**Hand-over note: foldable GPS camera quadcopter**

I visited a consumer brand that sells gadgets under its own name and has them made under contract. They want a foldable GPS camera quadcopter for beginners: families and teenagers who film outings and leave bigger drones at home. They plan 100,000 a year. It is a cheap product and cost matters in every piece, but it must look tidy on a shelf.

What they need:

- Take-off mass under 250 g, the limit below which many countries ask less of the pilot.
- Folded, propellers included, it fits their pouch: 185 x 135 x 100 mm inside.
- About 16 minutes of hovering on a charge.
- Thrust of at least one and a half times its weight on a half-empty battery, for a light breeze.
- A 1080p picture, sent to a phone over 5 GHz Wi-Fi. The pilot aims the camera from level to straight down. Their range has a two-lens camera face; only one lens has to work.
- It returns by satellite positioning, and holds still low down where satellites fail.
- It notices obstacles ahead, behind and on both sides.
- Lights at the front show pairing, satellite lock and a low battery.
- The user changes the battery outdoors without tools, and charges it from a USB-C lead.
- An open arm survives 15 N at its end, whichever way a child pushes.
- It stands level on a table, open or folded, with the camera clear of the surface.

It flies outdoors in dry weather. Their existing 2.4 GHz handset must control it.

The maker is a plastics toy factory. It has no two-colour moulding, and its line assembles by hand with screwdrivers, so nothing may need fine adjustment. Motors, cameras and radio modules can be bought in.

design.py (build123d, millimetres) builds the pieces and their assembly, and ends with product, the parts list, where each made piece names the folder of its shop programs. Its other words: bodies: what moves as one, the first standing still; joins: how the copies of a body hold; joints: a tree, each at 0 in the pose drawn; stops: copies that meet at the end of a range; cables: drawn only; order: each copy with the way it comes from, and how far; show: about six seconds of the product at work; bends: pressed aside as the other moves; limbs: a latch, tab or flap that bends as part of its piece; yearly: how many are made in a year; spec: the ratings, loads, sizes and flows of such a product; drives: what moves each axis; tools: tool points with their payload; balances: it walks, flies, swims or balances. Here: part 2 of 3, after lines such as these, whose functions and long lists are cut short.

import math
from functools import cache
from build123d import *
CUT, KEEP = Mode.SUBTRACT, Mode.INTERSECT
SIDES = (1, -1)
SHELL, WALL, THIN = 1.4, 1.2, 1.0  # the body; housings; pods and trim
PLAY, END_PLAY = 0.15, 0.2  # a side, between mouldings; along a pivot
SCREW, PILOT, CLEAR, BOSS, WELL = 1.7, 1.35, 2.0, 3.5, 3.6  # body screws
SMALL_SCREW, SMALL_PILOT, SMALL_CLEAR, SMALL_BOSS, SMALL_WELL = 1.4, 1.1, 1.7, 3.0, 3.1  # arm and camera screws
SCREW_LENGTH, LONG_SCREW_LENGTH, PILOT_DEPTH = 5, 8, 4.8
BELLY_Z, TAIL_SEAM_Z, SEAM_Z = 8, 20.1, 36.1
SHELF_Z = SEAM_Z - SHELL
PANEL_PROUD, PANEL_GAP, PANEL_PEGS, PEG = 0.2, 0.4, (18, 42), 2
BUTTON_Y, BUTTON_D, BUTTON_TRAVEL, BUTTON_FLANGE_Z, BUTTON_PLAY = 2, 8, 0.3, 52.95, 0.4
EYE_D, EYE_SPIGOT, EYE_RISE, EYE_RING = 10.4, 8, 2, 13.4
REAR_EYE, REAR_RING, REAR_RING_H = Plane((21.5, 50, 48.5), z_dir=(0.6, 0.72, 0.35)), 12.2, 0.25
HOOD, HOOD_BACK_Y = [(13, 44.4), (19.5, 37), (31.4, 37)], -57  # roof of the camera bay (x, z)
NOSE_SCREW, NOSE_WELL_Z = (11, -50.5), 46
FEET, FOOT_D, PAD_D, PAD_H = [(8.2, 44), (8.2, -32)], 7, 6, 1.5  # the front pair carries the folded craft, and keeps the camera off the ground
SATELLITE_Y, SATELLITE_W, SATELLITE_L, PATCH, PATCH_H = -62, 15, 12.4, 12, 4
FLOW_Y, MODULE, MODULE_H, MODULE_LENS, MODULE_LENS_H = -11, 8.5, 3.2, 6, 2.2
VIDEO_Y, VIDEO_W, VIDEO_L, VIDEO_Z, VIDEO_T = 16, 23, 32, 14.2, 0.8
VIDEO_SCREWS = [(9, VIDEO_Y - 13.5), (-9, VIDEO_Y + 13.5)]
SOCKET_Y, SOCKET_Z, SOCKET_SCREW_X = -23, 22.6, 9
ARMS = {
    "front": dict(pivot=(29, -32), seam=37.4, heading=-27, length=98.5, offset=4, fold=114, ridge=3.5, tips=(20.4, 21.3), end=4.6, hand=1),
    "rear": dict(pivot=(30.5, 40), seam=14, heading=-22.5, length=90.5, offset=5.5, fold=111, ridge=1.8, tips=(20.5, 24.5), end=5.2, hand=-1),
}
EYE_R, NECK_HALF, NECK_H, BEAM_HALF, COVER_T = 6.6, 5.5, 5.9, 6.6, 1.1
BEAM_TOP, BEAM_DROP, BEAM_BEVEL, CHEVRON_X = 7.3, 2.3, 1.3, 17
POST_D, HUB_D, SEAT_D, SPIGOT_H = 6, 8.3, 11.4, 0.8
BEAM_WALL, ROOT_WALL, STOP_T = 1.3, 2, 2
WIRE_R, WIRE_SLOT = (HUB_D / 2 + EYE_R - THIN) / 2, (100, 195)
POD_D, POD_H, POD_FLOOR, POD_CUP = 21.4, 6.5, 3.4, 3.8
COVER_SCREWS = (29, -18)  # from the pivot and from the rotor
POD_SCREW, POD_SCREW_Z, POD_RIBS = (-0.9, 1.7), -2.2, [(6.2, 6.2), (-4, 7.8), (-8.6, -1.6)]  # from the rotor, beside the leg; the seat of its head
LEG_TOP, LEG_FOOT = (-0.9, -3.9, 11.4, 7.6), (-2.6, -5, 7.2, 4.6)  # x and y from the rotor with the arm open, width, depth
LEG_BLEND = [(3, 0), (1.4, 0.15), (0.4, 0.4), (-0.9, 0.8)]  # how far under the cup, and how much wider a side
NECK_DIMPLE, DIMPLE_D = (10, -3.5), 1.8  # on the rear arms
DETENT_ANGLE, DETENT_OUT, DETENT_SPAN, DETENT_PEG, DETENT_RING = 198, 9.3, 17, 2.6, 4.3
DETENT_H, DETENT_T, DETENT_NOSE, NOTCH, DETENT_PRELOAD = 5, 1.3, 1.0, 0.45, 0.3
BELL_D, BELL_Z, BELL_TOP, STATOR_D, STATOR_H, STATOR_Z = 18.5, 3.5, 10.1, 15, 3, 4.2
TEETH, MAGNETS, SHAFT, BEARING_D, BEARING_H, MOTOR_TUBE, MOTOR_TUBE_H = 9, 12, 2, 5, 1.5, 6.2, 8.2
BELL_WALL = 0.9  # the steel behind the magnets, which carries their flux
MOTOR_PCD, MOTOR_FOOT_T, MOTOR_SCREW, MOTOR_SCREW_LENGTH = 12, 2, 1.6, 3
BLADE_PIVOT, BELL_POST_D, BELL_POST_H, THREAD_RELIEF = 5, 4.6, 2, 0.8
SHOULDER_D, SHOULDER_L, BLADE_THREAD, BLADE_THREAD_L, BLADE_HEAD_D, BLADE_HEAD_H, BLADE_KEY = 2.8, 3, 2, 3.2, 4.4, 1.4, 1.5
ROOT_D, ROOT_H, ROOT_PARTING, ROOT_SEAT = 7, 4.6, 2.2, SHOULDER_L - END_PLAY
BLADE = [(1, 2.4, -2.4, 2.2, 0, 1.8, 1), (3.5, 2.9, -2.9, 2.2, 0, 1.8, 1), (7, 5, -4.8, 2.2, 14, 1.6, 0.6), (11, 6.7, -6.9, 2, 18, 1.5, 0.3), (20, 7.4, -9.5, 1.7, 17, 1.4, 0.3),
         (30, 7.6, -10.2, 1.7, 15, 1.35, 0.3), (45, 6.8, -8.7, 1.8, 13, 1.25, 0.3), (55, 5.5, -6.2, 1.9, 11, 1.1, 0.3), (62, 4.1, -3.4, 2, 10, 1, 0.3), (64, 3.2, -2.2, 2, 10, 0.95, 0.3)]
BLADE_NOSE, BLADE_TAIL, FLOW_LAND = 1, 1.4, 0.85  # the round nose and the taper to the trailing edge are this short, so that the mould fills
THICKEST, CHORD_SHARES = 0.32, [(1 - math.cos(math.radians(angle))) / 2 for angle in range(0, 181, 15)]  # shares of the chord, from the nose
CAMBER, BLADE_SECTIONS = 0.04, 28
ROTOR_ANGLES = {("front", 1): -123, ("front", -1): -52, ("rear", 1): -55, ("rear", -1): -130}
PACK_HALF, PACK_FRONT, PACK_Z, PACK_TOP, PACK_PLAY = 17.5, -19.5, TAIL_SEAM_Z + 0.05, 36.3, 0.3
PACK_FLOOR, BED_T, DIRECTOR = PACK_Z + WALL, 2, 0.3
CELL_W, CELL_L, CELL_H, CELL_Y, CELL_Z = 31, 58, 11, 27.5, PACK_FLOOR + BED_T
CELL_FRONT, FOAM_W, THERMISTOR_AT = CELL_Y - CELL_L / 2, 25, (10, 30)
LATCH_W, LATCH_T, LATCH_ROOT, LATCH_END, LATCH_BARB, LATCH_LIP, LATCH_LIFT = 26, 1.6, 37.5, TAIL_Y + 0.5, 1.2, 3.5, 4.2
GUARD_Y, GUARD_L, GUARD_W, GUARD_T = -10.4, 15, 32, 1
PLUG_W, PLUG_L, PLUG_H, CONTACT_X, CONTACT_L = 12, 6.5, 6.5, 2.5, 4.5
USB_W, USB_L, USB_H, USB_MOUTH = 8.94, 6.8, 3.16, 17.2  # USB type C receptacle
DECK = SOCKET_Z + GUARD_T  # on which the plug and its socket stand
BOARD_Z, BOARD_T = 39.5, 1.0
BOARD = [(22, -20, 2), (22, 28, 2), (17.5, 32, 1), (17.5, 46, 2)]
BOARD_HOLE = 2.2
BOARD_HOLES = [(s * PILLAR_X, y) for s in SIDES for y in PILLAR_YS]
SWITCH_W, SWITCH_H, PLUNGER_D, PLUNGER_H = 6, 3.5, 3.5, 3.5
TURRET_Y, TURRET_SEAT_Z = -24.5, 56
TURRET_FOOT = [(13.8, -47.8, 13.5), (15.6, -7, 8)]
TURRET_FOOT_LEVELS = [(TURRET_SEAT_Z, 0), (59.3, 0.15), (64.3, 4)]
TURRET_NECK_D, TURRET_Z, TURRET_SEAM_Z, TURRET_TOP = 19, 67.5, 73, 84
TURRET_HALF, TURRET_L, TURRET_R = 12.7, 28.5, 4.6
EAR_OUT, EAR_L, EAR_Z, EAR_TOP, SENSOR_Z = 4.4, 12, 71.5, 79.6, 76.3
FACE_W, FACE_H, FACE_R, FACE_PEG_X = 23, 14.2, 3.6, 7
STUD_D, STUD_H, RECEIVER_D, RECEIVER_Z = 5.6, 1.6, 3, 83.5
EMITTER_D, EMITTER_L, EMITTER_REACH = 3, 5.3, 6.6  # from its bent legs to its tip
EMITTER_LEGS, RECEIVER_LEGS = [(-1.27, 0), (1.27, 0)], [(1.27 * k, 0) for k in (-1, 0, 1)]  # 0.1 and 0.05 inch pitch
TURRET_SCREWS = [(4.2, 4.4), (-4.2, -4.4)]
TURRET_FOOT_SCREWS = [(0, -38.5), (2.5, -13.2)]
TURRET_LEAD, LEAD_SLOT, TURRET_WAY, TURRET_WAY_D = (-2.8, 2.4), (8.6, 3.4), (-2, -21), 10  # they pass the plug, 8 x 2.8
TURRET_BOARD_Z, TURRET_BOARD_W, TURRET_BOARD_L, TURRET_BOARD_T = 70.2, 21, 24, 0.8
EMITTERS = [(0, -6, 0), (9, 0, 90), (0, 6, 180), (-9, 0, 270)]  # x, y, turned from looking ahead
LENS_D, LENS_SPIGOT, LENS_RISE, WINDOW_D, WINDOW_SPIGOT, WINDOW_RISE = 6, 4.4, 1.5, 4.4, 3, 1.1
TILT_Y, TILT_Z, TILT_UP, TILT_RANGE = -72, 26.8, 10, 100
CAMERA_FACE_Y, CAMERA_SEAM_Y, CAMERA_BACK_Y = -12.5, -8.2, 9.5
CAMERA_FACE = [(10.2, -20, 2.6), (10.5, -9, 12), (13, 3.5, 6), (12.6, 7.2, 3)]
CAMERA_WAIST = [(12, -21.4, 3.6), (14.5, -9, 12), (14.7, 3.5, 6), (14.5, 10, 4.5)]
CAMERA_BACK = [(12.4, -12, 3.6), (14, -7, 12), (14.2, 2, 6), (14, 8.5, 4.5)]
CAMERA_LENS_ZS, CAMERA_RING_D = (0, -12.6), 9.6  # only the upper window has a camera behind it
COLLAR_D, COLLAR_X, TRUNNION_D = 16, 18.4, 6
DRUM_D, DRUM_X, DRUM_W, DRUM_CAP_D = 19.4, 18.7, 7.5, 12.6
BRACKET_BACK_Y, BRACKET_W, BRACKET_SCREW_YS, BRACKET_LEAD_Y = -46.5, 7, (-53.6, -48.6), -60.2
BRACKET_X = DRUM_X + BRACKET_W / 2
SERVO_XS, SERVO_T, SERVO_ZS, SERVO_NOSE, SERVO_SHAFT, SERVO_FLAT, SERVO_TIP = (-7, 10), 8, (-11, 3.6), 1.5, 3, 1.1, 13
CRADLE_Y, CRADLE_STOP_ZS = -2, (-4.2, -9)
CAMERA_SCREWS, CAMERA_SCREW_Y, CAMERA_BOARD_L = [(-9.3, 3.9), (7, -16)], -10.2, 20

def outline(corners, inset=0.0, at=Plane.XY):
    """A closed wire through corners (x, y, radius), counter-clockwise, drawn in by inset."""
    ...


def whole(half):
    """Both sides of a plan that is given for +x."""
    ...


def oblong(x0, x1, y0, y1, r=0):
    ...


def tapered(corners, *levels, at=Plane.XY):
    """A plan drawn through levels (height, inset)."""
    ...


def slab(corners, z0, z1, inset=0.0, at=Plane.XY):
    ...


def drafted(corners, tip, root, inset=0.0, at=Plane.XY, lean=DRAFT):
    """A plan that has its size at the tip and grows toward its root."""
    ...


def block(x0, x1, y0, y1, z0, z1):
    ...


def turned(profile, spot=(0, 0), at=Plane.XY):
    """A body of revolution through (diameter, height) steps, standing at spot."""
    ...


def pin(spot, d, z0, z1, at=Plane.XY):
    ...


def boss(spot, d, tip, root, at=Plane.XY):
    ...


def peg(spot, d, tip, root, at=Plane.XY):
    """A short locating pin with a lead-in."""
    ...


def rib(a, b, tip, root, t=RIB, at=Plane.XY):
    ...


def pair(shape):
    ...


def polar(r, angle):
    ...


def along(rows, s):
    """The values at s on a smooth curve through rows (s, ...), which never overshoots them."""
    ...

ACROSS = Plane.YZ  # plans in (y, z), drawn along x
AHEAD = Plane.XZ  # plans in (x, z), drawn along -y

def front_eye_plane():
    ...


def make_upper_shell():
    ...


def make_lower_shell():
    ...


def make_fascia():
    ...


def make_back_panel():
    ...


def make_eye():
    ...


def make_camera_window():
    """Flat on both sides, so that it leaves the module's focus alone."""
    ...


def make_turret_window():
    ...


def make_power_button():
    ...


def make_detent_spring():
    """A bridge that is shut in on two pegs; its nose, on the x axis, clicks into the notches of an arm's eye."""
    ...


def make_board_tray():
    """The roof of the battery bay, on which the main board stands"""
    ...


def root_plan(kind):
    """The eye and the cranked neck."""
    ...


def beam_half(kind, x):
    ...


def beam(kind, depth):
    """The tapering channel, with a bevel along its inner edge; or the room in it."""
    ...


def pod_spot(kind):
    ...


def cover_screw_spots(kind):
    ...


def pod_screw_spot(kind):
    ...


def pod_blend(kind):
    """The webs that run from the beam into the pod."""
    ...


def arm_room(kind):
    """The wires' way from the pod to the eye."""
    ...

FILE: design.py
def arm_shape(kind, mirrored):
    arm, (x, y) = ARMS[kind], pod_spot(kind)
    with BuildPart() as part:
        add(beam(kind, 0))
        # The beam starts in a chevron, and its lower edges rise toward the pod
        chevron = [(CHEVRON_X, y + arm["ridge"] * 0.8, 1), (arm["tips"][0] + 1, y - BEAM_HALF - 3, 0), (x + 5, y - 12, 0), (x + 5, y + 12, 0), (arm["tips"][1] + 3, y + BEAM_HALF + 3, 0)]
        add(tapered(chevron, (-5, 0), (0, 0), (NECK_H - 1.5, 0.1), (BEAM_TOP + 0.5, 1.4)), mode=KEEP)
        add(slab([(0, -BEAM_DROP, 0), (0, -6, 0), (x, -6, 0), (x, 0, 0), (x - 20, 0, 0), (COVER_SCREWS[0], -BEAM_DROP, 0)], -20, 20, at=AHEAD), mode=CUT)
        add(block(0, COVER_SCREWS[0], y - BEAM_HALF + THIN, y + BEAM_HALF - THIN, -6, 0), mode=CUT)
        add(tapered(root_plan(kind), (0, 0), (NECK_H - 0.3, 0.1), (NECK_H, 0.35)))
        add(turned([(POD_D, 0), (POD_D - 0.2, POD_H - 0.4), (POD_D - 0.9, POD_H)], (x, y)))
        add(tapered(pod_blend(kind), (0, 0), (2.2, 0.1), (4.6, 1.6)))
        # Hub, screw bosses and the ribs that tie the hub to the neck
        inside = [boss((0, 0), HUB_D, 0, NECK_H), *(boss(spot, SMALL_BOSS, THIN, BEAM_TOP) for spot in cover_screw_spots(kind))]
        inside += [rib(polar(3.4, -55), (8.4, y - 0.05), 0, BEAM_TOP, SHELL), rib((8, y), (COVER_SCREWS[0] - 3.2, y), 0, BEAM_TOP, SHELL), rib(polar(3.4, 250), polar(EYE_R, 250), 0, BEAM_TOP, SHELL)]
        inside.append(rib((11, y), (11, y - NECK_HALF), 0, BEAM_TOP, STOP_T))
        add(arm_room(kind).cut(*inside), mode=CUT)
        add([boss((0, 0), POST_D + 0.03, NECK_H + 1, -1), turned([(POST_D + 0.9, 0), (POST_D, 0.45)])], mode=CUT)
        add([pin(spot, SMALL_PILOT, 0, 5.5) for spot in cover_screw_spots(kind)], mode=CUT)
        if kind == "rear":
            add(turned([(DIMPLE_D - 0.8, NECK_H - 0.35), (DIMPLE_D, NECK_H)], NECK_DIMPLE), mode=CUT)
        # Motor seat
        add(boss((x, y), POD_D - 2.4, POD_FLOOR, POD_H + 1), mode=CUT)
        with Locations((x, y, 0)), PolarLocations(MOTOR_PCD / 2, 3):
            add(pin((0, 0), MOTOR_SCREW + 0.3, 0, POD_H), mode=CUT)
        # The boss of the screw that holds the cover's cup, and with it the leg
        add(boss(pod_screw_spot(kind), SMALL_BOSS + 0.2, POD_SCREW_Z + THIN, POD_FLOOR - 0.5))
        add(pin(pod_screw_spot(kind), SMALL_PILOT, POD_SCREW_Z, POD_H), mode=CUT)
        # Wire slot and the detent's two notches
        with BuildSketch(Plane.XY.offset(NECK_H - THIN - 0.5)):
            SlotArc(Edge.make_circle(WIRE_R, start_angle=WIRE_SLOT[0], end_angle=WIRE_SLOT[1]), 1.15)
        extrude(amount=2, mode=CUT)
        for angle in (0, arm["fold"]):
            add(boss(polar(EYE_R - NOTCH + DETENT_NOSE, DETENT_ANGLE - arm["heading"] - angle), 2 * DETENT_NOSE, 0, NECK_H + 1), mode=CUT)
        if mirrored:
            mirror(about=Plane.XZ, mode=Mode.REPLACE)
    return part.part


def leg(depth):
    (x, y), sections = pod_spot("front"), []
    tops = [(-POD_CUP + 0.6 + depth, depth)] if depth else [(-POD_CUP - under, -wider) for under, wider in LEG_BLEND]
    for (dx, dy, w, d), z, inset in ((LEG_FOOT, -ARMS["front"]["seam"] + depth, depth), *((LEG_TOP, *top) for top in tops)):
        at = Plane((x, y, z)).rotated((0, 0, -ARMS["front"]["heading"]))
        sections.append(outline(oblong(dx - w / 2, dx + w / 2, dy - d / 2, dy + d / 2, 2), inset, at))
    return Solid.make_loft(sections, ruled=True)


def cover_shape(kind, mirrored):
    x, y = pod_spot(kind)
    strip = [(u, y + s * (beam_half(kind, u) - BEAM_WALL - 0.1), 0) for s, us in ((-1, (COVER_SCREWS[0] - 4, COVER_SCREWS[0], x - 8)), (1, (x - 8, COVER_SCREWS[0], COVER_SCREWS[0] - 4))) for u in us]
    with BuildPart() as cover:
        add([slab(root_plan(kind), -COVER_T, 0), slab(strip, -COVER_T, 0), slab(pod_blend(kind), -COVER_T, 0)])
        add(turned([(POD_D - 2.4, -POD_CUP), (POD_D - 0.7, -POD_CUP + 1.3), (POD_D - 0.4, -0.4), (POD_D - 0.9, 0)], (x, y)))
        add(leg(0) if kind == "front" else turned([(3.4, -POD_CUP - 2), (4.2, -POD_CUP + 0.5)], (x + 6.6, y)))
        # A lip in the pod and two wells locate it on the arm
        add(turned([(POD_D - 2.5, -POD_CUP + 0.8), (POD_D - 2.5, 0.6), (POD_D - 2.9, 0.9)], (x, y)).cut(block(x - 12, x - 4, y - 3, y + 3, 0, 2)))
        add(turned([(POD_D - 4.6, -POD_CUP + THIN), (POD_D - 4.4, 1)], (x, y)), mode=CUT)
        if kind == "front":
            add(leg(THIN), mode=CUT)
        # A ribbed well takes the screw that draws the cup onto the pod
        u, v = pod_screw_spot(kind)
        add([boss((u, v), SMALL_WELL + 1.8, POD_SCREW_Z + THIN, -POD_CUP + 0.5), *(rib((u, v), (x + dx, y + dy), POD_SCREW_Z + THIN - 0.1, -POD_CUP + 0.5, THIN) for dx, dy in POD_RIBS)])
        add([pin((u, v), SMALL_WELL, -POD_CUP - 1, POD_SCREW_Z), pin((u, v), SMALL_CLEAR, -POD_CUP, 0)], mode=CUT)
        for spot in cover_screw_spots(kind):
            add(pin(spot, SMALL_WELL + 1.8, -0.5, THIN))
            add([pin(spot, SMALL_WELL, -2, 0), pin(spot, SMALL_CLEAR, -1, 2)], mode=CUT)
        add(turned([(POST_D + 0.9, -COVER_T), (POST_D + 0.35, -COVER_T + 0.3), (POST_D + 0.35, 0)]), mode=CUT)
        if mirrored:
            mirror(about=Plane.XZ, mode=Mode.REPLACE)
    return cover.part


def make_front_arm_left():
    return arm_shape("front", False)


def make_front_arm_right():
    return arm_shape("front", True)


def make_rear_arm_left():
    return arm_shape("rear", True)


def make_rear_arm_right():
    return arm_shape("rear", False)


def make_front_leg_left():
    return cover_shape("front", False)


def make_front_leg_right():
    return cover_shape("front", True)


def make_rear_cover_left():
    return cover_shape("rear", True)


def make_rear_cover_right():
    return cover_shape("rear", False)


def blade_line(x, hand, skin_side):
    """Points across the blade at x: its top (1), camber line (0) or underside (-1). Hand 1 turns counter-clockwise."""
    lead, trail, z, pitch, thick, edge = along(BLADE, x)
    chord, land, points = lead - trail, max(edge, FLOW_LAND), []
    for t in CHORD_SHARES:
        nose, tail = math.sqrt(1 - max(1 - t * chord / BLADE_NOSE, 0) ** 2), 1 - max(1 - (1 - t) * chord / BLADE_TAIL, 0) ** 2
        height = edge + (land - edge) * nose * tail + (thick - land) * math.sin(math.pi * t ** math.log(0.5, THICKEST))
        camber = CAMBER * chord * 4 * t * (1 - t) * min(pitch / 10, 1)
        points.append(Vector(x, hand * (lead - chord * t), z + (0.5 - t) * chord * math.tan(math.radians(pitch)) + camber + skin_side * height / 2))
    return points


BLADE_XS = [BLADE[0][0] + (BLADE[-1][0] - BLADE[0][0]) * k / (BLADE_SECTIONS - 1) for k in range(BLADE_SECTIONS)]


def blade_shape(hand):
    sections = []
    for x in BLADE_XS:
        top, bottom = blade_line(x, hand, 1), blade_line(x, hand, -1)
        curve = lambda points: Edge.make_spline(points, parameters=[t ** 0.75 for t in CHORD_SHARES])
        sections.append(Wire([curve(top), Edge.make_line(top[-1], bottom[-1]), curve(bottom), Edge.make_line(bottom[0], top[0])]))
    with BuildPart() as blade:
        add(Solid.make_loft(sections))
        add(turned([(ROOT_D - 0.6, 0), (ROOT_D, 0.4), (ROOT_D, ROOT_H - 0.4), (ROOT_D - 0.7, ROOT_H)]))
        add(turned([(SHOULDER_D + 0.2, 0), (SHOULDER_D + 0.2, ROOT_SEAT), (BLADE_HEAD_D + 0.3, ROOT_SEAT), (BLADE_HEAD_D + 0.4, ROOT_H)]), mode=CUT)
    return blade.part


def make_blade_a():
    return blade_shape(-1)


def make_blade_b():
    return blade_shape(1)


def make_blade_screw():
    """Its shoulder seats on the bell at z = 0, and leaves the blade free. It goes in with thread lock."""
    top = SHOULDER_L + BLADE_HEAD_H
    with BuildPart() as screw:
        add(turned([(BLADE_THREAD - 0.5, -BLADE_THREAD_L), (BLADE_THREAD, -BLADE_THREAD_L + 0.25), (BLADE_THREAD, 0), (SHOULDER_D, 0), (SHOULDER_D, SHOULDER_L), (BLADE_HEAD_D, SHOULDER_L), (BLADE_HEAD_D, top - 0.4), (BLADE_HEAD_D - 0.8, top)]))
        with BuildSketch(Plane.XY.offset(top)):
            RegularPolygon(BLADE_KEY / 2, 6, major_radius=False)
        extrude(amount=-1.1, mode=CUT)
    return screw.part


# Turret: its own frame has the origin on the floor under its middle

def turret_lead_slot():
    (x, y), (w, d) = TURRET_LEAD, LEAD_SLOT
    return slab(oblong(x - w / 2, x + w / 2, y - d / 2, y + d / 2, 0.8), TURRET_Z - 2, TURRET_Z + 2)


def make_turret_base():
    foot = whole([(x, y - TURRET_Y, r) for x, y, r in TURRET_FOOT])
    (z0, i0), (z1, i1), (z2, i2) = TURRET_FOOT_LEVELS
    with BuildPart() as base:
        add(tapered(foot, *TURRET_FOOT_LEVELS))
        add(turned([(TURRET_NECK_D + 0.2, z2 - 0.5), (TURRET_NECK_D, TURRET_Z)]))
        room = tapered(foot, (z0 - 1, i0 + WALL), (z1 - 0.4, i1 + WALL), (z2 - THIN, i2 + 0.7)).fuse(boss((0, 0), TURRET_NECK_D - 2.2, TURRET_Z - THIN, z1))
        add(room.cut(*(boss((x, y - TURRET_Y), BOSS, z0, z2) for x, y in TURRET_FOOT_SCREWS)), mode=CUT)
        add([pin((x, y - TURRET_Y), PILOT, z0, z0 + PILOT_DEPTH) for x, y in TURRET_FOOT_SCREWS], mode=CUT)
        add([pin(spot, CLEAR, z2, TURRET_Z) for spot in TURRET_SCREWS] + [turret_lead_slot()], mode=CUT)
        # A shallow thumb pad in each flank
        flank = Plane((13, 0, (z1 + z2) / 2), x_dir=(0.07, 1, 0), z_dir=(0.79, -0.055, 0.61))
        add(pair(tapered(oblong(-3.2, 3.2, -1.7, 1.7, 0.5), (-0.3, 0.3), (1, -1.3), at=flank)), mode=CUT)
    return base.part


def turret_body(depth, z0, z1):
    """The head with its two ears, so far under the outside, between two heights."""
    lean = 0.2
    section = whole([(TURRET_HALF, TURRET_Z, TURRET_R), (TURRET_HALF - lean * 1.4, TURRET_TOP, TURRET_R)])
    ends = [(-TURRET_L / 2 + lean / 2, TURRET_Z, 0), (TURRET_L / 2 - lean / 2, TURRET_Z, 0), (TURRET_L / 2, TURRET_SEAM_Z, 0), (TURRET_L / 2 - lean, TURRET_TOP, 0.8), (-TURRET_L / 2 + lean * bool(depth), TURRET_TOP, 0.8), (-TURRET_L / 2, TURRET_SEAM_Z, 0)]
    head = slab(section, -20, 20, depth, AHEAD) & slab([(y, z + (z - TURRET_SEAM_Z) * 0.002, r) for y, z, r in ends], -20, 20, depth, ACROSS)
    reach = TURRET_HALF + EAR_OUT
    ears = tapered(whole([(TURRET_HALF - 1, -EAR_L / 2, 0), (reach, -EAR_L / 2 + 0.4, 4.6), (reach, EAR_L / 2 - 0.4, 4.6), (TURRET_HALF - 1, EAR_L / 2, 0)]),
                   (EAR_Z + depth, depth), (TURRET_SEAM_Z, depth), (EAR_TOP - depth, depth + 0.15))
    return head.fuse(ears) & block(-30, 30, -30, 30, z0, z1)


FACE_Z = (TURRET_Z + TURRET_TOP) / 2
TURRET_FRONT = Plane((0, -TURRET_L / 2, FACE_Z), x_dir=(1, 0, 0), z_dir=(0, -1, 0))
TURRET_WINDOWS = [Plane((x, y, SENSOR_Z), z_dir=(x, y, 0)) for x, y in ((TURRET_HALF + EAR_OUT + 0.3, 0), (0, TURRET_L / 2), (-TURRET_HALF - EAR_OUT - 0.3, 0))]


def turret_front_holes():
    return [pin((0, 0), LENS_SPIGOT - 0.6, -2, 1, TURRET_FRONT), *(pin((s * FACE_PEG_X, 1), PEG + 0.1, -2, 1, TURRET_FRONT) for s in SIDES)]


def make_turret_hood():
    with BuildPart() as hood:
        add(turret_body(0, TURRET_SEAM_Z, 90))
        add(turned([(STUD_D, TURRET_TOP - 0.5), (STUD_D - 0.1, TURRET_TOP + STUD_H - 0.4), (STUD_D - 0.9, TURRET_TOP + STUD_H)]))
        add([turned([(WINDOW_D + 1, -1.1), (WINDOW_D + 0.8, 0)], at=at) for at in TURRET_WINDOWS])
        seat = TURRET_BOARD_Z + TURRET_BOARD_T
        posts = [boss(spot, BOSS, seat, TURRET_TOP - 0.5) for spot in TURRET_SCREWS]
        add(turret_body(WALL, TURRET_SEAM_Z - 0.1, 90), mode=CUT)
        add(posts)
        add([pin(spot, PILOT, seat, seat + PILOT_DEPTH) for spot in TURRET_SCREWS], mode=CUT)
        add(turned([(RECEIVER_D + 1.1, TURRET_TOP - 2), (RECEIVER_D + 1.0, TURRET_TOP - 0.3), (RECEIVER_D + 0.25, TURRET_TOP - 0.3), (RECEIVER_D + 0.25, 90)]), mode=CUT)
        add([pin((0, 0), WINDOW_SPIGOT + 0.2, -2, 1, at) for at in TURRET_WINDOWS] + turret_front_holes(), mode=CUT)
    return hood.part


def make_turret_floor():
    with BuildPart() as floor:
        add(turret_body(0, 60, TURRET_SEAM_Z - 0.05))
        add(turret_body(WALL, 60, TURRET_SEAM_Z), mode=CUT)
        add([boss(spot, CLEAR + 2 * THIN, TURRET_BOARD_Z, TURRET_Z + 0.5) for spot in TURRET_SCREWS])
        add([pin(spot, CLEAR, TURRET_Z - 1, TURRET_SEAM_Z) for spot in TURRET_SCREWS] + [turret_lead_slot()], mode=CUT)
    return floor.part


def make_turret_face():
    plan = oblong(-FACE_W / 2, FACE_W / 2, -FACE_H / 2, FACE_H / 2, FACE_R)
    with BuildPart() as face:
        add(tapered(plan, (0, 0), (WALL + 0.2, 0.1), (WALL + 0.4, 0.3)))
        add(tapered(plan, (WALL, 1.3), (WALL + 0.5, 1)), mode=CUT)
        add(turned([(LENS_D + 2.8, 0.5), (LENS_D + 2.2, WALL + 0.5)]))
        add(pair(peg((FACE_PEG_X, 1), PEG, -THIN, 0.5)))
        add(turned([(LENS_SPIGOT + 0.2, -THIN), (LENS_SPIGOT + 0.2, WALL), (LENS_D + 0.8, WALL), (LENS_D + 1, WALL + 0.6)]), mode=CUT)
    return face.part


# Camera

def camera_section(plan, y, inset=0.0):
    return outline(whole(plan), inset, AHEAD.offset(-y))


def camera_body(depth):
    back = CAMERA_BACK_Y - depth
    return Solid.make_loft([camera_section(CAMERA_WAIST, CAMERA_SEAM_Y - depth * 0.3, depth), camera_section(CAMERA_BACK, back - 1.2, depth * 1.1), camera_section(CAMERA_BACK, back, depth * 1.1 + 1)], ruled=True)


def make_camera_shell():
    with BuildPart() as shell:
        add(camera_body(0))
        add(pair(turned([(COLLAR_D, 13), (COLLAR_D - 0.15, COLLAR_X)], at=ACROSS)))
        # The servo's cradle: two notched walls, and ribs at its ends that take the push of the bracket; and the bezel's screw bosses
        back, boss_tip = -CAMERA_BACK_Y, -CAMERA_SCREW_Y - THIN
        notch = drafted(oblong(-20, 20, *SERVO_ZS), -SERVO_T / 2, -CRADLE_Y + 1, -0.03, AHEAD)
        cradle = [rib((x, -25), (x, 15), -CRADLE_Y, back, WALL, AHEAD).cut(notch) for x in (SERVO_XS[0] + 3, SERVO_XS[1] - 3)]
        cradle += [rib((SERVO_XS[0] - 0.1, z), (-16, z), -CRADLE_Y, back, WALL, AHEAD) for z in CRADLE_STOP_ZS]
        cradle.append(rib((SERVO_XS[1] - SERVO_NOSE + 0.2, CRADLE_STOP_ZS[1]), (16, CRADLE_STOP_ZS[1]), -CRADLE_Y, back, WALL, AHEAD))
        bosses = [boss(spot, SMALL_BOSS, boss_tip, back, AHEAD) for spot in CAMERA_SCREWS]
        add(camera_body(WALL).cut(*cradle), mode=CUT)
        add([post & camera_body(WALL / 2).fuse(block(-15, 15, CAMERA_FACE_Y, CAMERA_SEAM_Y + 1, -19, 8)) for post in bosses])
        add([pin(spot, SMALL_PILOT, boss_tip - PILOT_DEPTH, boss_tip, AHEAD) for spot in CAMERA_SCREWS], mode=CUT)
        add(pair(turned([(COLLAR_D - 2.3, 14.8), (COLLAR_D - 2.2, COLLAR_X)], at=ACROSS).cut(boss((0, 0), TRUNNION_D + 2.3, COLLAR_X, 14, ACROSS))), mode=CUT)
        add(pair(turned([(TRUNNION_D + 0.2, 12), (TRUNNION_D + 0.35, COLLAR_X - 0.3), (TRUNNION_D + 0.9, COLLAR_X)], at=ACROSS)), mode=CUT)
    return shell.part


def make_camera_bezel():
    front, seat = -CAMERA_FACE_Y, -CAMERA_FACE_Y - THIN
    with BuildPart() as bezel:
        add(Solid.make_loft([camera_section(CAMERA_FACE, CAMERA_FACE_Y), camera_section(CAMERA_WAIST, CAMERA_SEAM_Y - 0.7, 0.03), camera_section(CAMERA_WAIST, CAMERA_SEAM_Y)], ruled=True))
        add(Solid.make_loft([camera_section(CAMERA_WAIST, CAMERA_SEAM_Y - 0.5, WALL + 0.25), camera_section(CAMERA_WAIST, CAMERA_SEAM_Y + 0.7, WALL + 0.45)], ruled=True))  # locating lip
        add(Solid.make_loft([camera_section(CAMERA_FACE, CAMERA_FACE_Y + THIN + WALL, 1.4), camera_section(CAMERA_WAIST, CAMERA_SEAM_Y + 0.8, 2.6)], ruled=True), mode=CUT)
        add(slab(whole(CAMERA_FACE), seat, front + 1, 0.9, AHEAD), mode=CUT)
        # Frame of the camera module
        frame = oblong(-MODULE / 2, MODULE / 2, CAMERA_LENS_ZS[0] - MODULE / 2, CAMERA_LENS_ZS[0] + MODULE / 2)
        add(slab(frame, seat - WALL - 2.9, seat - 0.5, -PLAY - WALL, AHEAD).cut(slab(frame, 0, seat - WALL, -PLAY, AHEAD)))
        # Two ribs keep the servo in its cradle, and two screws under the face plate close the camera
        add(pair(rib((MODULE / 2 + SHELL, SERVO_ZS[0] + 1), (MODULE / 2 + SHELL, 0.5), SERVO_T / 2 + 0.1, seat - 0.5, WALL, AHEAD)))
        add([boss(spot, SMALL_WELL + 1.8, -CAMERA_SCREW_Y - THIN, seat - 0.5, AHEAD) for spot in CAMERA_SCREWS])
        add([turned([(SMALL_BOSS + 0.4, -CAMERA_SEAM_Y - 2), (SMALL_BOSS + 0.3, -CAMERA_SCREW_Y - THIN), (SMALL_CLEAR, -CAMERA_SCREW_Y - THIN), (SMALL_CLEAR, -CAMERA_SCREW_Y), (SMALL_WELL, -CAMERA_SCREW_Y), (SMALL_WELL, seat)], spot, AHEAD)
             for spot in CAMERA_SCREWS], mode=CUT)
        add([pin((0, z), LENS_SPIGOT + 0.6, seat - WALL - 0.5, front, AHEAD) for z in CAMERA_LENS_ZS], mode=CUT)
    return bezel.part


def make_camera_face_plate():
    with BuildPart() as plate:
        add(slab(whole(CAMERA_FACE), 0, THIN - 0.05, 1))
        add(block(-15, 15, -25, CAMERA_FACE[0][1] + 1.3, -1, 2), mode=CUT)  # room for the gate's stub
        for z in CAMERA_LENS_ZS:
            add(turned([(CAMERA_RING_D, 0.5), (CAMERA_RING_D - 0.3, 1.5)], (0, z)))
            add(turned([(LENS_SPIGOT + 0.2, 0), (LENS_SPIGOT + 0.2, THIN - 0.1), (LENS_D + 0.8, THIN - 0.1), (CAMERA_RING_D - 1.4, 1.5)], (0, z)), mode=CUT)
    return plate.part


def bracket_lead_slot():
    """It passes the plugs of the servo and the camera module, 5 x 2.8 at most"""
    y, top = BRACKET_LEAD_Y - TILT_Y, SHELF_Z - TILT_Z
    return slab(oblong(BRACKET_X - 1.7, BRACKET_X + 1.7, y - 3.2, y + 3, 0.8), top - 1.8, top + 5)


def bracket_shape(side):
    """A hollow drum on an arm, open toward the camera, with a trunnion. The left one keys the servo's shaft, and the right one passes the leads."""
    top, back, outer = SHELF_Z - TILT_Z, BRACKET_BACK_Y - TILT_Y, DRUM_X + DRUM_W
    arm = [(3, -7.5, 0), (12, -5, 6), (back, top - 7, 2), (back, top, 0), (3, top, 0)]
    screws = [y - TILT_Y for y in BRACKET_SCREW_YS]
    with BuildPart() as bracket:
        add(turned([(DRUM_D, DRUM_X), (DRUM_D - 0.3, outer - 0.6), (DRUM_D - 1.4, outer), (DRUM_CAP_D + 1, outer + 0.7), (DRUM_CAP_D, outer + 0.7), (DRUM_CAP_D - 1.4, outer + 1.8)], at=ACROSS))
        add(tapered(arm, (DRUM_X, 0), (DRUM_X + BRACKET_W - 0.6, 0.07), (DRUM_X + BRACKET_W, 0.6), at=ACROSS))
        room = turned([(DRUM_D - 2.2, DRUM_X - 1), (DRUM_D - 2.6, outer - 1), (DRUM_CAP_D - 2.4, outer + 0.6)], at=ACROSS).fuse(tapered(arm, (DRUM_X - 1, SHELL - 0.1), (DRUM_X + BRACKET_W - SHELL, SHELL + 0.05), at=ACROSS))
        add(room.cut(*(rib((y, -10), (y, 10), DRUM_X - 2, outer, BOSS - 0.2, ACROSS) for y in screws)), mode=CUT)
        tip = SERVO_XS[1] + 0.4 if side > 0 else 14
        add(turned([(TRUNNION_D - 0.7, tip), (TRUNNION_D - 0.1, tip + 0.4), (TRUNNION_D + 0.05, DRUM_X - 0.1), (TRUNNION_D + 0.3, outer + 1)], at=ACROSS))
        add([pin((BRACKET_X, y), PILOT, top - PILOT_DEPTH, top + 1) for y in screws], mode=CUT)
        if side > 0:
            with BuildSketch(ACROSS.offset(tip)):
                Circle(SERVO_SHAFT / 2 - 0.025)
                with Locations((0, SERVO_FLAT)):
                    Rectangle(4, 2, align=(Align.CENTER, Align.MIN), mode=CUT)
            extrude(amount=2.9, mode=CUT)
            add([boss((0, 0), 1.9, outer - 1, tip, ACROSS), turned([(SERVO_SHAFT + 0.6, tip), (SERVO_SHAFT - 1, tip + 0.8)], at=ACROSS)], mode=CUT)
        else:
            add([boss((0, 0), 3.6, outer - 1, tip - 1, ACROSS), drafted(oblong(0, 4, -1.3, 1.3), outer - 1.5, tip - 1, at=ACROSS)], mode=CUT)
            add(bracket_lead_slot(), mode=CUT)
            mirror(about=Plane.YZ, mode=Mode.REPLACE)
    return bracket.part


def make_camera_bracket_left():
    return bracket_shape(1)


def make_camera_bracket_right():
    return bracket_shape(-1)

# Bought parts. The motor's frame has z = 0 under its foot.

def make_motor_foot():
    with BuildPart() as foot:
        with BuildSketch():
            Circle(MOTOR_TUBE / 2 + 0.8)
            with PolarLocations(MOTOR_PCD / 4, 3):
                SlotCenterToCenter(MOTOR_PCD / 2, 3.4)
            with PolarLocations(MOTOR_PCD / 2, 3):
                Circle(MOTOR_SCREW / 2, mode=CUT)
        extrude(amount=MOTOR_FOOT_T)
        add(turned([(MOTOR_TUBE + 1, 0), (MOTOR_TUBE + 1, STATOR_Z), (MOTOR_TUBE, STATOR_Z), (MOTOR_TUBE, MOTOR_TUBE_H)]))
        low, high = 1 + BEARING_H, MOTOR_TUBE_H - BEARING_H
        add(turned([(BEARING_D, 0), (BEARING_D, low), (BEARING_D - 0.8, low), (BEARING_D - 0.8, high), (BEARING_D, high), (BEARING_D, MOTOR_TUBE_H)]), mode=CUT)
    return foot.part


def make_motor_stator():
    with BuildPart() as stator:
        with BuildSketch(Plane.XY.offset(STATOR_Z)):
            Circle(STATOR_D / 2)
            Circle(STATOR_D / 2 - 0.6, mode=CUT)
            with PolarLocations(STATOR_D / 2, TEETH, start_angle=180 / TEETH):
                Rectangle(2, 1.2, mode=CUT)
            with PolarLocations(5.4, TEETH):
                Rectangle(3.6, 1.2)
            Circle(MOTOR_TUBE / 2 + 0.9)
            Circle(MOTOR_TUBE / 2, mode=CUT)
        extrude(amount=STATOR_H)
    return stator.part


def make_motor_winding():
    """Nine coils and the ring that links them."""
    tooth = lambda half, more, r: oblong(-half, half, STATOR_Z - more, STATOR_Z + STATOR_H + more, r)
    coil = tapered(tooth(1.35, 1, 1), (4.1, 0), (5.8, -0.3), (6.6, -0.1), at=ACROSS).cut(slab(tooth(0.6, 0, 0), 3, 8, at=ACROSS))
    with BuildPart() as winding:
        with PolarLocations(0, TEETH):
            add(coil)
        add(pin((0, 0), 9.4, STATOR_Z - 0.8, STATOR_Z - 0.1).cut(pin((0, 0), 7.8, 0, 9)))
    return winding.part


def make_motor_bearing():
    with BuildPart() as bearing:
        add(pin((0, 0), BEARING_D, 0, BEARING_H))
        Hole(SHAFT / 2)
    return bearing.part


def make_motor_bell():
    """With its shaft and the shaft's retainer."""
    with BuildPart() as bell:
        add(turned([(BELL_D, BELL_Z), (BELL_D, BELL_TOP - 0.6), (BELL_D - 1.2, BELL_TOP)]))
        add(pin((0, 0), BELL_D - 2 * BELL_WALL, BELL_Z, BELL_TOP - 1.2), mode=CUT)
        with BuildSketch(Plane.XY.offset(BELL_TOP)) as windows:
            Circle(BELL_D / 2 - 1.6)
            Circle(2.9, mode=CUT)
            Rectangle(BELL_D, BELL_POST_D - 0.6, mode=CUT)
            Rectangle(1.7, BELL_D, mode=CUT)
            fillet(windows.vertices(), 0.4)
        extrude(amount=-2, mode=CUT)
        add([pin((s * BLADE_PIVOT, 0), BELL_POST_D, BELL_TOP - 1.2, BELL_TOP + BELL_POST_H) for s in SIDES])
        top = BELL_TOP + BELL_POST_H
        add(pair(turned([(BLADE_THREAD, BELL_Z), (BLADE_THREAD, top - THREAD_RELIEF), (BLADE_THREAD + 0.1, top - THREAD_RELIEF), (BLADE_THREAD + 0.1, top)], (BLADE_PIVOT, 0))), mode=CUT)
        add(turned([(3.2, 0.5), (3.2, 0.95), (SHAFT - 0.02, 0.95), (SHAFT - 0.02, MOTOR_TUBE_H + 0.05), (3.2, MOTOR_TUBE_H + 0.05), (3.2, BELL_TOP + 0.2), (SHAFT, BELL_TOP + 0.6)]))
    return bell.part


def make_motor_magnets():
    with BuildPart() as magnets:
        with BuildSketch(Plane.XY.offset(STATOR_Z - 0.3)):
            Circle(BELL_D / 2 - BELL_WALL)
            Circle(STATOR_D / 2 + 0.2, mode=CUT)
            with PolarLocations(STATOR_D / 2, MAGNETS):
                Rectangle(1.2, 0.7, mode=CUT)
        extrude(amount=STATOR_H + 0.6)
    return magnets.part


def pan_screw(d, length, head, height, point):
    with BuildPart() as screw:
        add(turned([(0.3 if point > 0.5 else d - 0.4, -length), (d, point - length), (d, 0), (head, 0), (head, height * 0.55), (head * 0.68, height)]))
        with BuildSketch(Plane.XY.offset(height)):
            Rectangle(d, d / 4)
            Rectangle(d / 4, d)
        extrude(amount=-height / 2, mode=CUT)
    return screw.part


def make_body_screw():
    return pan_screw(SCREW, SCREW_LENGTH, 3.2, 1.41, 0.8 * SCREW)


def make_long_screw():
    return pan_screw(SCREW, LONG_SCREW_LENGTH, 3.2, 1.41, 0.8 * SCREW)


def make_arm_screw():
    return pan_screw(SMALL_SCREW, SCREW_LENGTH, 2.7, 1.16, 0.8 * SMALL_SCREW)


def make_motor_screw():
    return pan_screw(MOTOR_SCREW, MOTOR_SCREW_LENGTH, 3.2, 1.3, 0.2)


def make_foot_pad():
    with BuildPart() as pad:
        add(turned([(PAD_D - 1, -PAD_H), (PAD_D, 0)]))
    return pad.part


def make_cell():
    with BuildPart() as cell:
        add(slab(oblong(-CELL_W / 2 + 0.2, CELL_W / 2 - 0.2, CELL_Z, CELL_Z + CELL_H, 2), -CELL_Y - CELL_L / 2, -CELL_Y + CELL_L / 2, at=AHEAD))
    return cell.part


def make_cell_bed():
    """It ends before the latch's tongue."""
    with BuildPart() as bed:
        add(block(-FOAM_W / 2, FOAM_W / 2, CELL_FRONT + 0.5, LATCH_ROOT - 2.5, PACK_FLOOR, CELL_Z))
    return bed.part


def make_cell_pad():
    """Drawn as the case squeezes it."""
    with BuildPart() as pad:
        add(block(-FOAM_W / 2, FOAM_W / 2, CELL_FRONT + 2, CELL_FRONT + CELL_L - 2, CELL_Z + CELL_H, PACK_TOP - WALL))
    return pad.part


def make_thermistor():
    x, z = THERMISTOR_AT
    with BuildPart() as thermistor:
        add(slab(oblong(x - 1.5, x + 1.5, z - 1.5, z + 1.5, 0.5), -CELL_FRONT, -CELL_FRONT + 0.8, at=AHEAD))
    return thermistor.part


def make_battery_plug():
    """Its two pins stand in the protection board."""
    with BuildPart() as plug:
        add(block(-PLUG_W / 2, PLUG_W / 2, PACK_FRONT, PACK_FRONT + PLUG_L, DECK, DECK + PLUG_H))
        add(pair(block(CONTACT_X - 0.3, CONTACT_X + 0.3, PACK_FRONT, PACK_FRONT + CONTACT_L + 1, DECK + 0.7, DECK + PLUG_H - 0.7)), mode=CUT)
        add([peg((x, GUARD_Y + y), SUPPLY_PAD_HOLE - 0.2, SOCKET_Z - 0.5, DECK) for x, y in PLUG_PADS])
    return plug.part


def make_charging_socket():
    mouth = oblong(GUARD_Y - USB_W / 2, GUARD_Y + USB_W / 2, DECK, DECK + USB_H, 1.4)
    with BuildPart() as socket:
        add(slab(mouth, USB_MOUTH - USB_L, USB_MOUTH, at=ACROSS))
        add([block(x - 0.4, x + 0.4, GUARD_Y + y - 0.14, GUARD_Y + y + 0.14, SOCKET_Z, DECK + USB_H / 2) for x, y in USB_LEGS])
        tongue = block(0, USB_MOUTH - 1.5, GUARD_Y - 3.3, GUARD_Y + 3.3, DECK + 1.25, DECK + 1.9)
        add(slab(mouth, USB_MOUTH - 6.2, USB_MOUTH, 0.3, ACROSS).cut(tongue), mode=CUT)
    return socket.part


def make_battery_socket():
    with BuildPart() as socket:
        add(slab(oblong(-SOCKET_SCREW_X - 2.5, SOCKET_SCREW_X + 2.5, SOCKET_Y - 2.5, SOCKET_Y + 2.5, 2), SOCKET_Z, DECK))
        add(block(-PLUG_W / 2, PLUG_W / 2, SOCKET_Y - 2.5, PACK_FRONT - 0.4, SOCKET_Z, DECK + PLUG_H))
        add(pair(block(CONTACT_X - 0.3, CONTACT_X + 0.3, SOCKET_Y - 5, PACK_FRONT + CONTACT_L, DECK + 1, DECK + PLUG_H - 1)))
        add(pair(pin((SOCKET_SCREW_X, SOCKET_Y), CLEAR, SOCKET_Z, DECK)), mode=CUT)
    return socket.part


def make_camera_module():
    """Its lens looks along +z, from z = 0."""
    with BuildPart() as module:
        add([block(-MODULE / 2, MODULE / 2, -MODULE / 2, MODULE / 2, -MODULE_H - MODULE_LENS_H, -MODULE_LENS_H), pin((0, 0), MODULE_LENS, -MODULE_LENS_H, 0)])
        add(turned([(1.6, -0.6), (3.6, 0)]), mode=CUT)
    return module.part


def make_front_camera():
    """The same sensor and lens at the head of a narrow board, whose bridge chip sends the picture over four wires."""
    back, foot = -MODULE_H - MODULE_LENS_H, MODULE / 2 - CAMERA_BOARD_L
    module = make_camera_module()
    with BuildPart() as camera:
        add([module, block(-MODULE / 2, MODULE / 2, foot, 0, back, back + 0.8), block(-2.5, 2.5, foot + 3, foot + 8, back, back + 1.7)])
    return camera.part


CAMERA_SOCKET = Pos(-7, VIDEO_Y - VIDEO_L / 2 + 4.25, VIDEO_Z + VIDEO_T + 1.45) * Rot(X=90)


def make_video_module():
    """At its front edge are a JST SH socket for the front camera, and the flow camera's ribbon socket."""
    socket = CAMERA_SOCKET * socket_shape(4)
    with BuildPart() as module:
        add(slab(oblong(-VIDEO_W / 2, VIDEO_W / 2, VIDEO_Y - VIDEO_L / 2, VIDEO_Y + VIDEO_L / 2, 1), VIDEO_Z, VIDEO_Z + VIDEO_T))
        add([block(-8, 8, VIDEO_Y - 7, VIDEO_Y + 10, VIDEO_Z, VIDEO_Z + 3), block(-3.5, 5, VIDEO_Y - VIDEO_L / 2, VIDEO_Y - VIDEO_L / 2 + 4, VIDEO_Z, VIDEO_Z + 3.6), socket])
        add([pin(spot, CLEAR, VIDEO_Z, VIDEO_Z + VIDEO_T) for spot in VIDEO_SCREWS], mode=CUT)
    return module.part


def make_satellite_receiver():
    """A board under a ceramic patch aerial, on the roof of the camera bay."""
    roof = HOOD[0][1] + SHELL
    with BuildPart() as receiver:
        add(block(-SATELLITE_W / 2, SATELLITE_W / 2, SATELLITE_Y - SATELLITE_L / 2, SATELLITE_Y + SATELLITE_L / 2, roof, roof + 1.8))
        add(slab(oblong(-PATCH / 2, PATCH / 2, SATELLITE_Y - PATCH / 2, SATELLITE_Y + PATCH / 2, 1), roof + 1.8, roof + 1.8 + PATCH_H))
    return receiver.part


def make_servo_case():
    with BuildPart() as case:
        add(slab(oblong(-SERVO_T / 2, SERVO_T / 2, *SERVO_ZS, 0.6), SERVO_XS[0], SERVO_XS[1] - SERVO_NOSE, at=ACROSS))
        add(pin((0, 0), 7, SERVO_XS[1] - SERVO_NOSE, SERVO_XS[1], ACROSS))
        add(pin((0, 0), SERVO_SHAFT + 0.06, SERVO_XS[1] - 4, SERVO_XS[1], ACROSS), mode=CUT)
    return case.part


def make_servo_shaft():
    with BuildPart() as shaft:
        add(pin((0, 0), SERVO_SHAFT, SERVO_XS[1] - 3.95, SERVO_TIP, ACROSS))
        add(block(SERVO_XS[1] + 0.2, SERVO_TIP, -2, 2, SERVO_FLAT, 3), mode=CUT)
        chamfer(shaft.faces().sort_by(Axis.X)[-1].edges(), 0.3)
    return shaft.part


def make_lamp():
    with BuildPart() as lamp:
        add([pin((0, 0), EYE_SPIGOT - 0.6, -THIN - 0.8, -THIN), block(-1.4, 1.4, -1, 1, -THIN, -0.2)])
    return lamp.part


def make_switch_body():
    with BuildPart() as body:
        add(block(-SWITCH_W / 2, SWITCH_W / 2, -SWITCH_W / 2, SWITCH_W / 2, 0, SWITCH_H))
        add(pair(block(SWITCH_W / 2, SWITCH_W / 2 + 1.5, -2.6, -1.9, 0, 0.3)) + pair(block(SWITCH_W / 2, SWITCH_W / 2 + 1.5, 1.9, 2.6, 0, 0.3)))
        add(pin((0, 0), PLUNGER_D + 0.1, 1 - BUTTON_TRAVEL, SWITCH_H), mode=CUT)
    return body.part


def make_switch_plunger():
    with BuildPart() as plunger:
        add(pin((0, 0), PLUNGER_D, 1, SWITCH_H + PLUNGER_H))
    return plunger.part


def make_emitter():
    """It lies over the turret's board on two bent legs, and looks along -y."""
    back, dome = EMITTER_REACH - EMITTER_L, EMITTER_REACH - EMITTER_D / 2
    with BuildPart() as emitter:
        add(turned([(EMITTER_D + 0.8, back), (EMITTER_D + 0.8, back + 1), (EMITTER_D, back + 1), (EMITTER_D, dome)], (0, SENSOR_Z), AHEAD))
        with Locations((0, -dome, SENSOR_Z)):
            Sphere(EMITTER_D / 2 - 0.01)
        for x, _ in EMITTER_LEGS:
            add([block(x - 0.25, x + 0.25, -0.25, 0.25, TURRET_BOARD_Z - 1, SENSOR_Z + 0.25), block(x - 0.25, x + 0.25, -back - 0.2, 0.25, SENSOR_Z - 0.25, SENSOR_Z + 0.25)])
    return emitter.part


def make_receiver():
    """It stands on three legs on the turret's board, and its round head looks out of the stud on all sides."""
    with BuildPart() as receiver:
        add(turned([(RECEIVER_D + 0.8, RECEIVER_Z - 0.6), (RECEIVER_D + 0.8, RECEIVER_Z), (RECEIVER_D, RECEIVER_Z), (RECEIVER_D, RECEIVER_Z + 3)]))
        with Locations((0, 0, RECEIVER_Z + 3)):
            Sphere(RECEIVER_D / 2 - 0.01)
        add([block(x - 0.2, x + 0.2, y - 0.2, y + 0.2, TURRET_BOARD_Z - 1, RECEIVER_Z - 0.3) for x, y in RECEIVER_LEGS])
    return receiver.part


def make_receiver_spacer():
    """It sets the receiver's height, and reaches into the roof to keep the emitters' light from it."""
    with BuildPart() as spacer:
        add(pin((0, 0), RECEIVER_D + 0.8, TURRET_BOARD_Z + TURRET_BOARD_T, RECEIVER_Z - 0.6))
        add([pin(leg, RECEIVER_HOLE, TURRET_BOARD_Z, RECEIVER_Z) for leg in RECEIVER_LEGS], mode=CUT)
    return spacer.part


# Sockets on the main board, 1 mm pitch, entered from above: x, y, turned by, ways
SOCKETS = {"Turret": (0, -16.2, 0, 7), "Servo": (-18.4, 7.2, 90, 3), "Video": (18.4, 7.2, 270, 4), "Lamp": (0, -6.5, 0, 4), "Satellite": (-18.4, 15.5, 90, 4)}


def socket_shape(ways):
    with BuildPart() as socket:
        add(block(-ways / 2 - 1, ways / 2 + 1, -1.45, 1.45, 0, 4.25))
        add([block(-ways / 2 - 0.3, ways / 2 + 0.3, -1, 1, 1, 5), block(-0.5, 0.5, 0, 2, 2, 5)], mode=CUT)
    return socket.part


def plug_shape(ways):
    with BuildPart() as plug:
        add([block(-ways / 2 - 0.3, ways / 2 + 0.3, -1.02, 1.02, 1, 5), block(-0.5, 0.5, 0, 1.4, 2, 5), block(-ways / 2 - 0.5, ways / 2 + 0.5, -1.4, 1.4, 4.3, 6)])
    return plug.part


# Boards

MOTOR_PAD_X, MOTOR_PAD_YS, MOTOR_PAD_PITCH = 11.1, {"front": -17, "rear": 43.6}, 3.8
MOTOR_PADS = {(kind, s): [(s * (MOTOR_PAD_X + MOTOR_PAD_PITCH * k), y) for k in (-1, 0, 1)] for kind, y in MOTOR_PAD_YS.items() for s in SIDES}
SUPPLY_PADS, AERIAL_PAD = [(s * 2.6, -11.3) for s in SIDES], (0, 43.6)
MOTOR_PAD_HOLE, SUPPLY_PAD_HOLE, AERIAL_HOLE, WIRE_HOLE, EMITTER_HOLE, RECEIVER_HOLE = 0.9, 1.6, 0.7, 0.6, 0.9, 0.7
TURRET_BOARD = oblong(-TURRET_BOARD_W / 2, TURRET_BOARD_W / 2, -TURRET_BOARD_L / 2, TURRET_BOARD_L / 2, 2)
EMITTER_PADS = [[tuple((Pos(x, y) * Rot(Z=angle) * Pos(*leg)).position)[:2] for leg in EMITTER_LEGS] for x, y, angle in EMITTERS]
TURRET_PADS = [(TURRET_LEAD[0] + 1.3 * (k - 3), TURRET_LEAD[1] + 0.5) for k in range(7)]
THERMISTOR_PADS = [(THERMISTOR_AT[0] + s * 0.65, 6.3) for s in SIDES]
CELL_PADS, PLUG_PADS = ([(s * CONTACT_X, y) for s in SIDES] for y in (5, -4.6))
USB_X, USB_SLOT = USB_MOUTH - USB_L / 2, (1.2, 0.6)
USB_LEGS = [(USB_X + x, s * 4.32) for x in (-3, 0.8) for s in SIDES]
GUARD = oblong(-GUARD_W / 2, GUARD_W / 2, -GUARD_L / 2, GUARD_L / 2, 1)


def make_protection_board():
    with BuildPart() as board:
        with BuildSketch():
            add(Face(outline(GUARD)))
            with Locations(CELL_PADS + PLUG_PADS):
                Circle(SUPPLY_PAD_HOLE / 2, mode=CUT)
            with Locations(THERMISTOR_PADS):
                Circle(WIRE_HOLE / 2, mode=CUT)
            with Locations(USB_LEGS):
                SlotOverall(*USB_SLOT, mode=CUT)
        extrude(amount=GUARD_T)
    return board.part


def make_main_board():
    with BuildPart() as board:
        add(slab(whole(BOARD), 0, BOARD_T))
        for spots, d in ((BOARD_HOLES, BOARD_HOLE), (sum(MOTOR_PADS.values(), []), MOTOR_PAD_HOLE), (SUPPLY_PADS, SUPPLY_PAD_HOLE), ([AERIAL_PAD], AERIAL_HOLE)):
            with Locations(spots):
                Hole(d / 2)
    return board.part


def make_turret_board():
    with BuildPart() as board:
        add(slab(TURRET_BOARD, 0, TURRET_BOARD_T))
        for spots, d in ((TURRET_SCREWS, BOARD_HOLE), (sum(EMITTER_PADS, []), EMITTER_HOLE), (RECEIVER_LEGS, RECEIVER_HOLE), (TURRET_PADS, WIRE_HOLE)):
            with Locations(spots):
                Hole(d / 2)
    return board.part


# Places

CORNERS = [(kind, s) for kind in ARMS for s in SIDES]  # front left, front right, rear left, rear right
FLIP = Rot(X=180)


def hand(kind, s):
    """1 if the arm folds counter-clockwise."""
    return ARMS[kind]["hand"] * s


def arm_place(kind, s):
    arm = ARMS[kind]
    heading = arm["hand"] * arm["heading"]
    return Pos(s * arm["pivot"][0], arm["pivot"][1], arm["seam"]) * Rot(Z=heading if s > 0 else 180 - heading)


def on_arm(kind, s, x, y, z):
    return arm_place(kind, s) * Pos(x, hand(kind, s) * y, z)


def motor_place(kind, s):
    return on_arm(kind, s, *pod_spot(kind), POD_FLOOR)


def rotor_place(kind, s):
    return Pos(motor_place(kind, s).position) * Rot(Z=ROTOR_ANGLES[kind, s])


def blade_place(kind, s, k):
    return rotor_place(kind, s) * Rot(Z=180 * k) * Pos(BLADE_PIVOT, 0, BELL_TOP + BELL_POST_H)


def detent_place(kind, s):
    return arm_place(kind, s) * Rot(Z=hand(kind, s) * (DETENT_ANGLE - ARMS[kind]["heading"])) * Pos(Z=0.2)


def both_sides(plane):
    turn = lambda v: (-v.X, v.Y, v.Z)
    return [Location(plane), Location(Plane(turn(plane.origin), z_dir=turn(plane.z_dir)))]


TURRET = Pos(0, TURRET_Y, 0)
BRACKET = Pos(0, TILT_Y, TILT_Z)
CAMERA = BRACKET * Rot(X=-TILT_UP)
FACE_PLATE = CAMERA * Location(AHEAD.offset(-CAMERA_FACE_Y - THIN))
BOARD_TOP = Pos(Z=BOARD_Z + BOARD_T)
FRONT_EYES, REAR_EYES = both_sides(front_eye_plane()), both_sides(REAR_EYE.offset(REAR_RING_H))
SOCKET_PLACES = {name: BOARD_TOP * Pos(x, y) * Rot(Z=angle) for name, (x, y, angle, _) in SOCKETS.items()}
BLADES = [(kind, s, k) for kind, s in CORNERS for k in (0, 1)]

if __name__ == "__main__":
    foot, stator, winding, bearing, bell, magnets = make_motor_foot(), make_motor_stator(), make_motor_winding(), make_motor_bearing(), make_motor_bell(), make_motor_magnets()
    blade_a, blade_b, blade_screw, detent = make_blade_a(), make_blade_b(), make_blade_screw(), make_detent_spring()
    screw, long_screw, arm_screw, motor_screw = make_body_screw(), make_long_screw(), make_arm_screw(), make_motor_screw()
    eye, pane, window, lamp, pad, emitter = make_eye(), make_camera_window(), make_turret_window(), make_lamp(), make_foot_pad(), make_emitter()
    assembly = Compound(children=[
        Location() * make_lower_shell(),  # Lower shell-1
        Location() * make_upper_shell(),  # Upper shell-1
        Location() * make_fascia(),  # Fascia-1
        Location() * make_back_panel(),  # Back panel-1
        *[place * eye for place in FRONT_EYES + REAR_EYES],  # Eye
        *[place * lamp for place in FRONT_EYES],  # Lamp
        *[Pos(s * x, y, PAD_H) * pad for x, y in FEET for s in SIDES],  # Foot pad
        *[on_arm(kind, s, 0, 0, NECK_H + END_PLAY - SPIGOT_H - WALL) * FLIP * screw for kind, s in CORNERS],  # Pivot screw
        *[Pos(s * NOSE_SCREW[0], NOSE_SCREW[1], NOSE_WELL_Z - WALL) * FLIP * screw for s in SIDES],  # Nose screw
        *[detent_place(*corner) * detent for corner in CORNERS],  # Detent spring
        arm_place("front", 1) * make_front_arm_left(),  # Front arm left-1
        arm_place("front", -1) * make_front_arm_right(),  # Front arm right-1
        arm_place("rear", 1) * make_rear_arm_left(),  # Rear arm left-1
        arm_place("rear", -1) * make_rear_arm_right(),  # Rear arm right-1
        arm_place("front", 1) * make_front_leg_left(),  # Front leg left-1
        arm_place("front", -1) * make_front_leg_right(),  # Front leg right-1
        arm_place("rear", 1) * make_rear_cover_left(),  # Rear cover left-1
        arm_place("rear", -1) * make_rear_cover_right(),  # Rear cover right-1
        *[on_arm(kind, s, *spot, 0) * FLIP * arm_screw for kind, s in CORNERS for spot in cover_screw_spots(kind)],  # Arm screw
        *[on_arm(kind, s, *pod_screw_spot(kind), POD_SCREW_Z) * FLIP * arm_screw for kind, s in CORNERS],  # Pod screw
        *[motor_place(*corner) * foot for corner in CORNERS],  # Motor foot
        *[motor_place(*corner) * stator for corner in CORNERS],  # Motor stator
        *[motor_place(*corner) * winding for corner in CORNERS],  # Motor winding
        *[motor_place(*corner) * Pos(Z=z) * bearing for corner in CORNERS for z in (1, MOTOR_TUBE_H - BEARING_H)],  # Motor bearing
        *[rotor_place(*corner) * bell for corner in CORNERS],  # Motor bell
        *[rotor_place(*corner) * magnets for corner in CORNERS],  # Motor magnets
        *[motor_place(*corner) * Pos(*polar(MOTOR_PCD / 2, 120 * k), -WALL) * FLIP * motor_screw for corner in CORNERS for k in range(3)],  # Motor screw
        *[blade_place(kind, s, k) * Pos(Z=END_PLAY / 2) * blade_a for kind, s, k in BLADES if hand(kind, s) > 0],  # Propeller blade A
        *[blade_place(kind, s, k) * Pos(Z=END_PLAY / 2) * blade_b for kind, s, k in BLADES if hand(kind, s) < 0],  # Propeller blade B
        *[blade_place(*blade) * blade_screw for blade in BLADES],  # Blade screw
        Location() * make_board_tray(),  # Board tray-1
        Pos(Z=BOARD_Z) * make_main_board(),  # Main board-1
        *[BOARD_TOP * Pos(*spot) * long_screw for spot in BOARD_HOLES],  # Board screw
        BOARD_TOP * Pos(0, BUTTON_Y) * make_switch_body(),  # Switch body-1
        BOARD_TOP * Pos(0, BUTTON_Y) * make_switch_plunger(),  # Switch plunger-1
        Pos(0, BUTTON_Y) * make_power_button(),  # Power button-1
        SOCKET_PLACES["Turret"] * socket_shape(SOCKETS["Turret"][3]),  # Turret socket-1
        SOCKET_PLACES["Turret"] * plug_shape(SOCKETS["Turret"][3]),  # Turret plug-1
        SOCKET_PLACES["Servo"] * socket_shape(SOCKETS["Servo"][3]),  # Servo socket-1
        SOCKET_PLACES["Servo"] * plug_shape(SOCKETS["Servo"][3]),  # Servo plug-1
        SOCKET_PLACES["Video"] * socket_shape(SOCKETS["Video"][3]),  # Video socket-1
        SOCKET_PLACES["Video"] * plug_shape(SOCKETS["Video"][3]),  # Video plug-1
        SOCKET_PLACES["Lamp"] * socket_shape(SOCKETS["Lamp"][3]),  # Lamp socket-1
        SOCKET_PLACES["Lamp"] * plug_shape(SOCKETS["Lamp"][3]),  # Lamp plug-1
        SOCKET_PLACES["Satellite"] * socket_shape(SOCKETS["Satellite"][3]),  # Satellite socket-1
        SOCKET_PLACES["Satellite"] * plug_shape(SOCKETS["Satellite"][3]),  # Satellite plug-1
        Location() * make_satellite_receiver(),  # Satellite receiver-1
        Location() * make_video_module(),  # Video module-1
        *[Pos(*spot, VIDEO_Z + VIDEO_T) * screw for spot in VIDEO_SCREWS],  # Video screw
        CAMERA_SOCKET * plug_shape(4),  # Camera plug-1
        Pos(0, FLOW_Y, BELLY_Z + SHELL) * FLIP * make_camera_module(),  # Flow camera-1
        Location() * make_battery_socket(),  # Battery socket-1
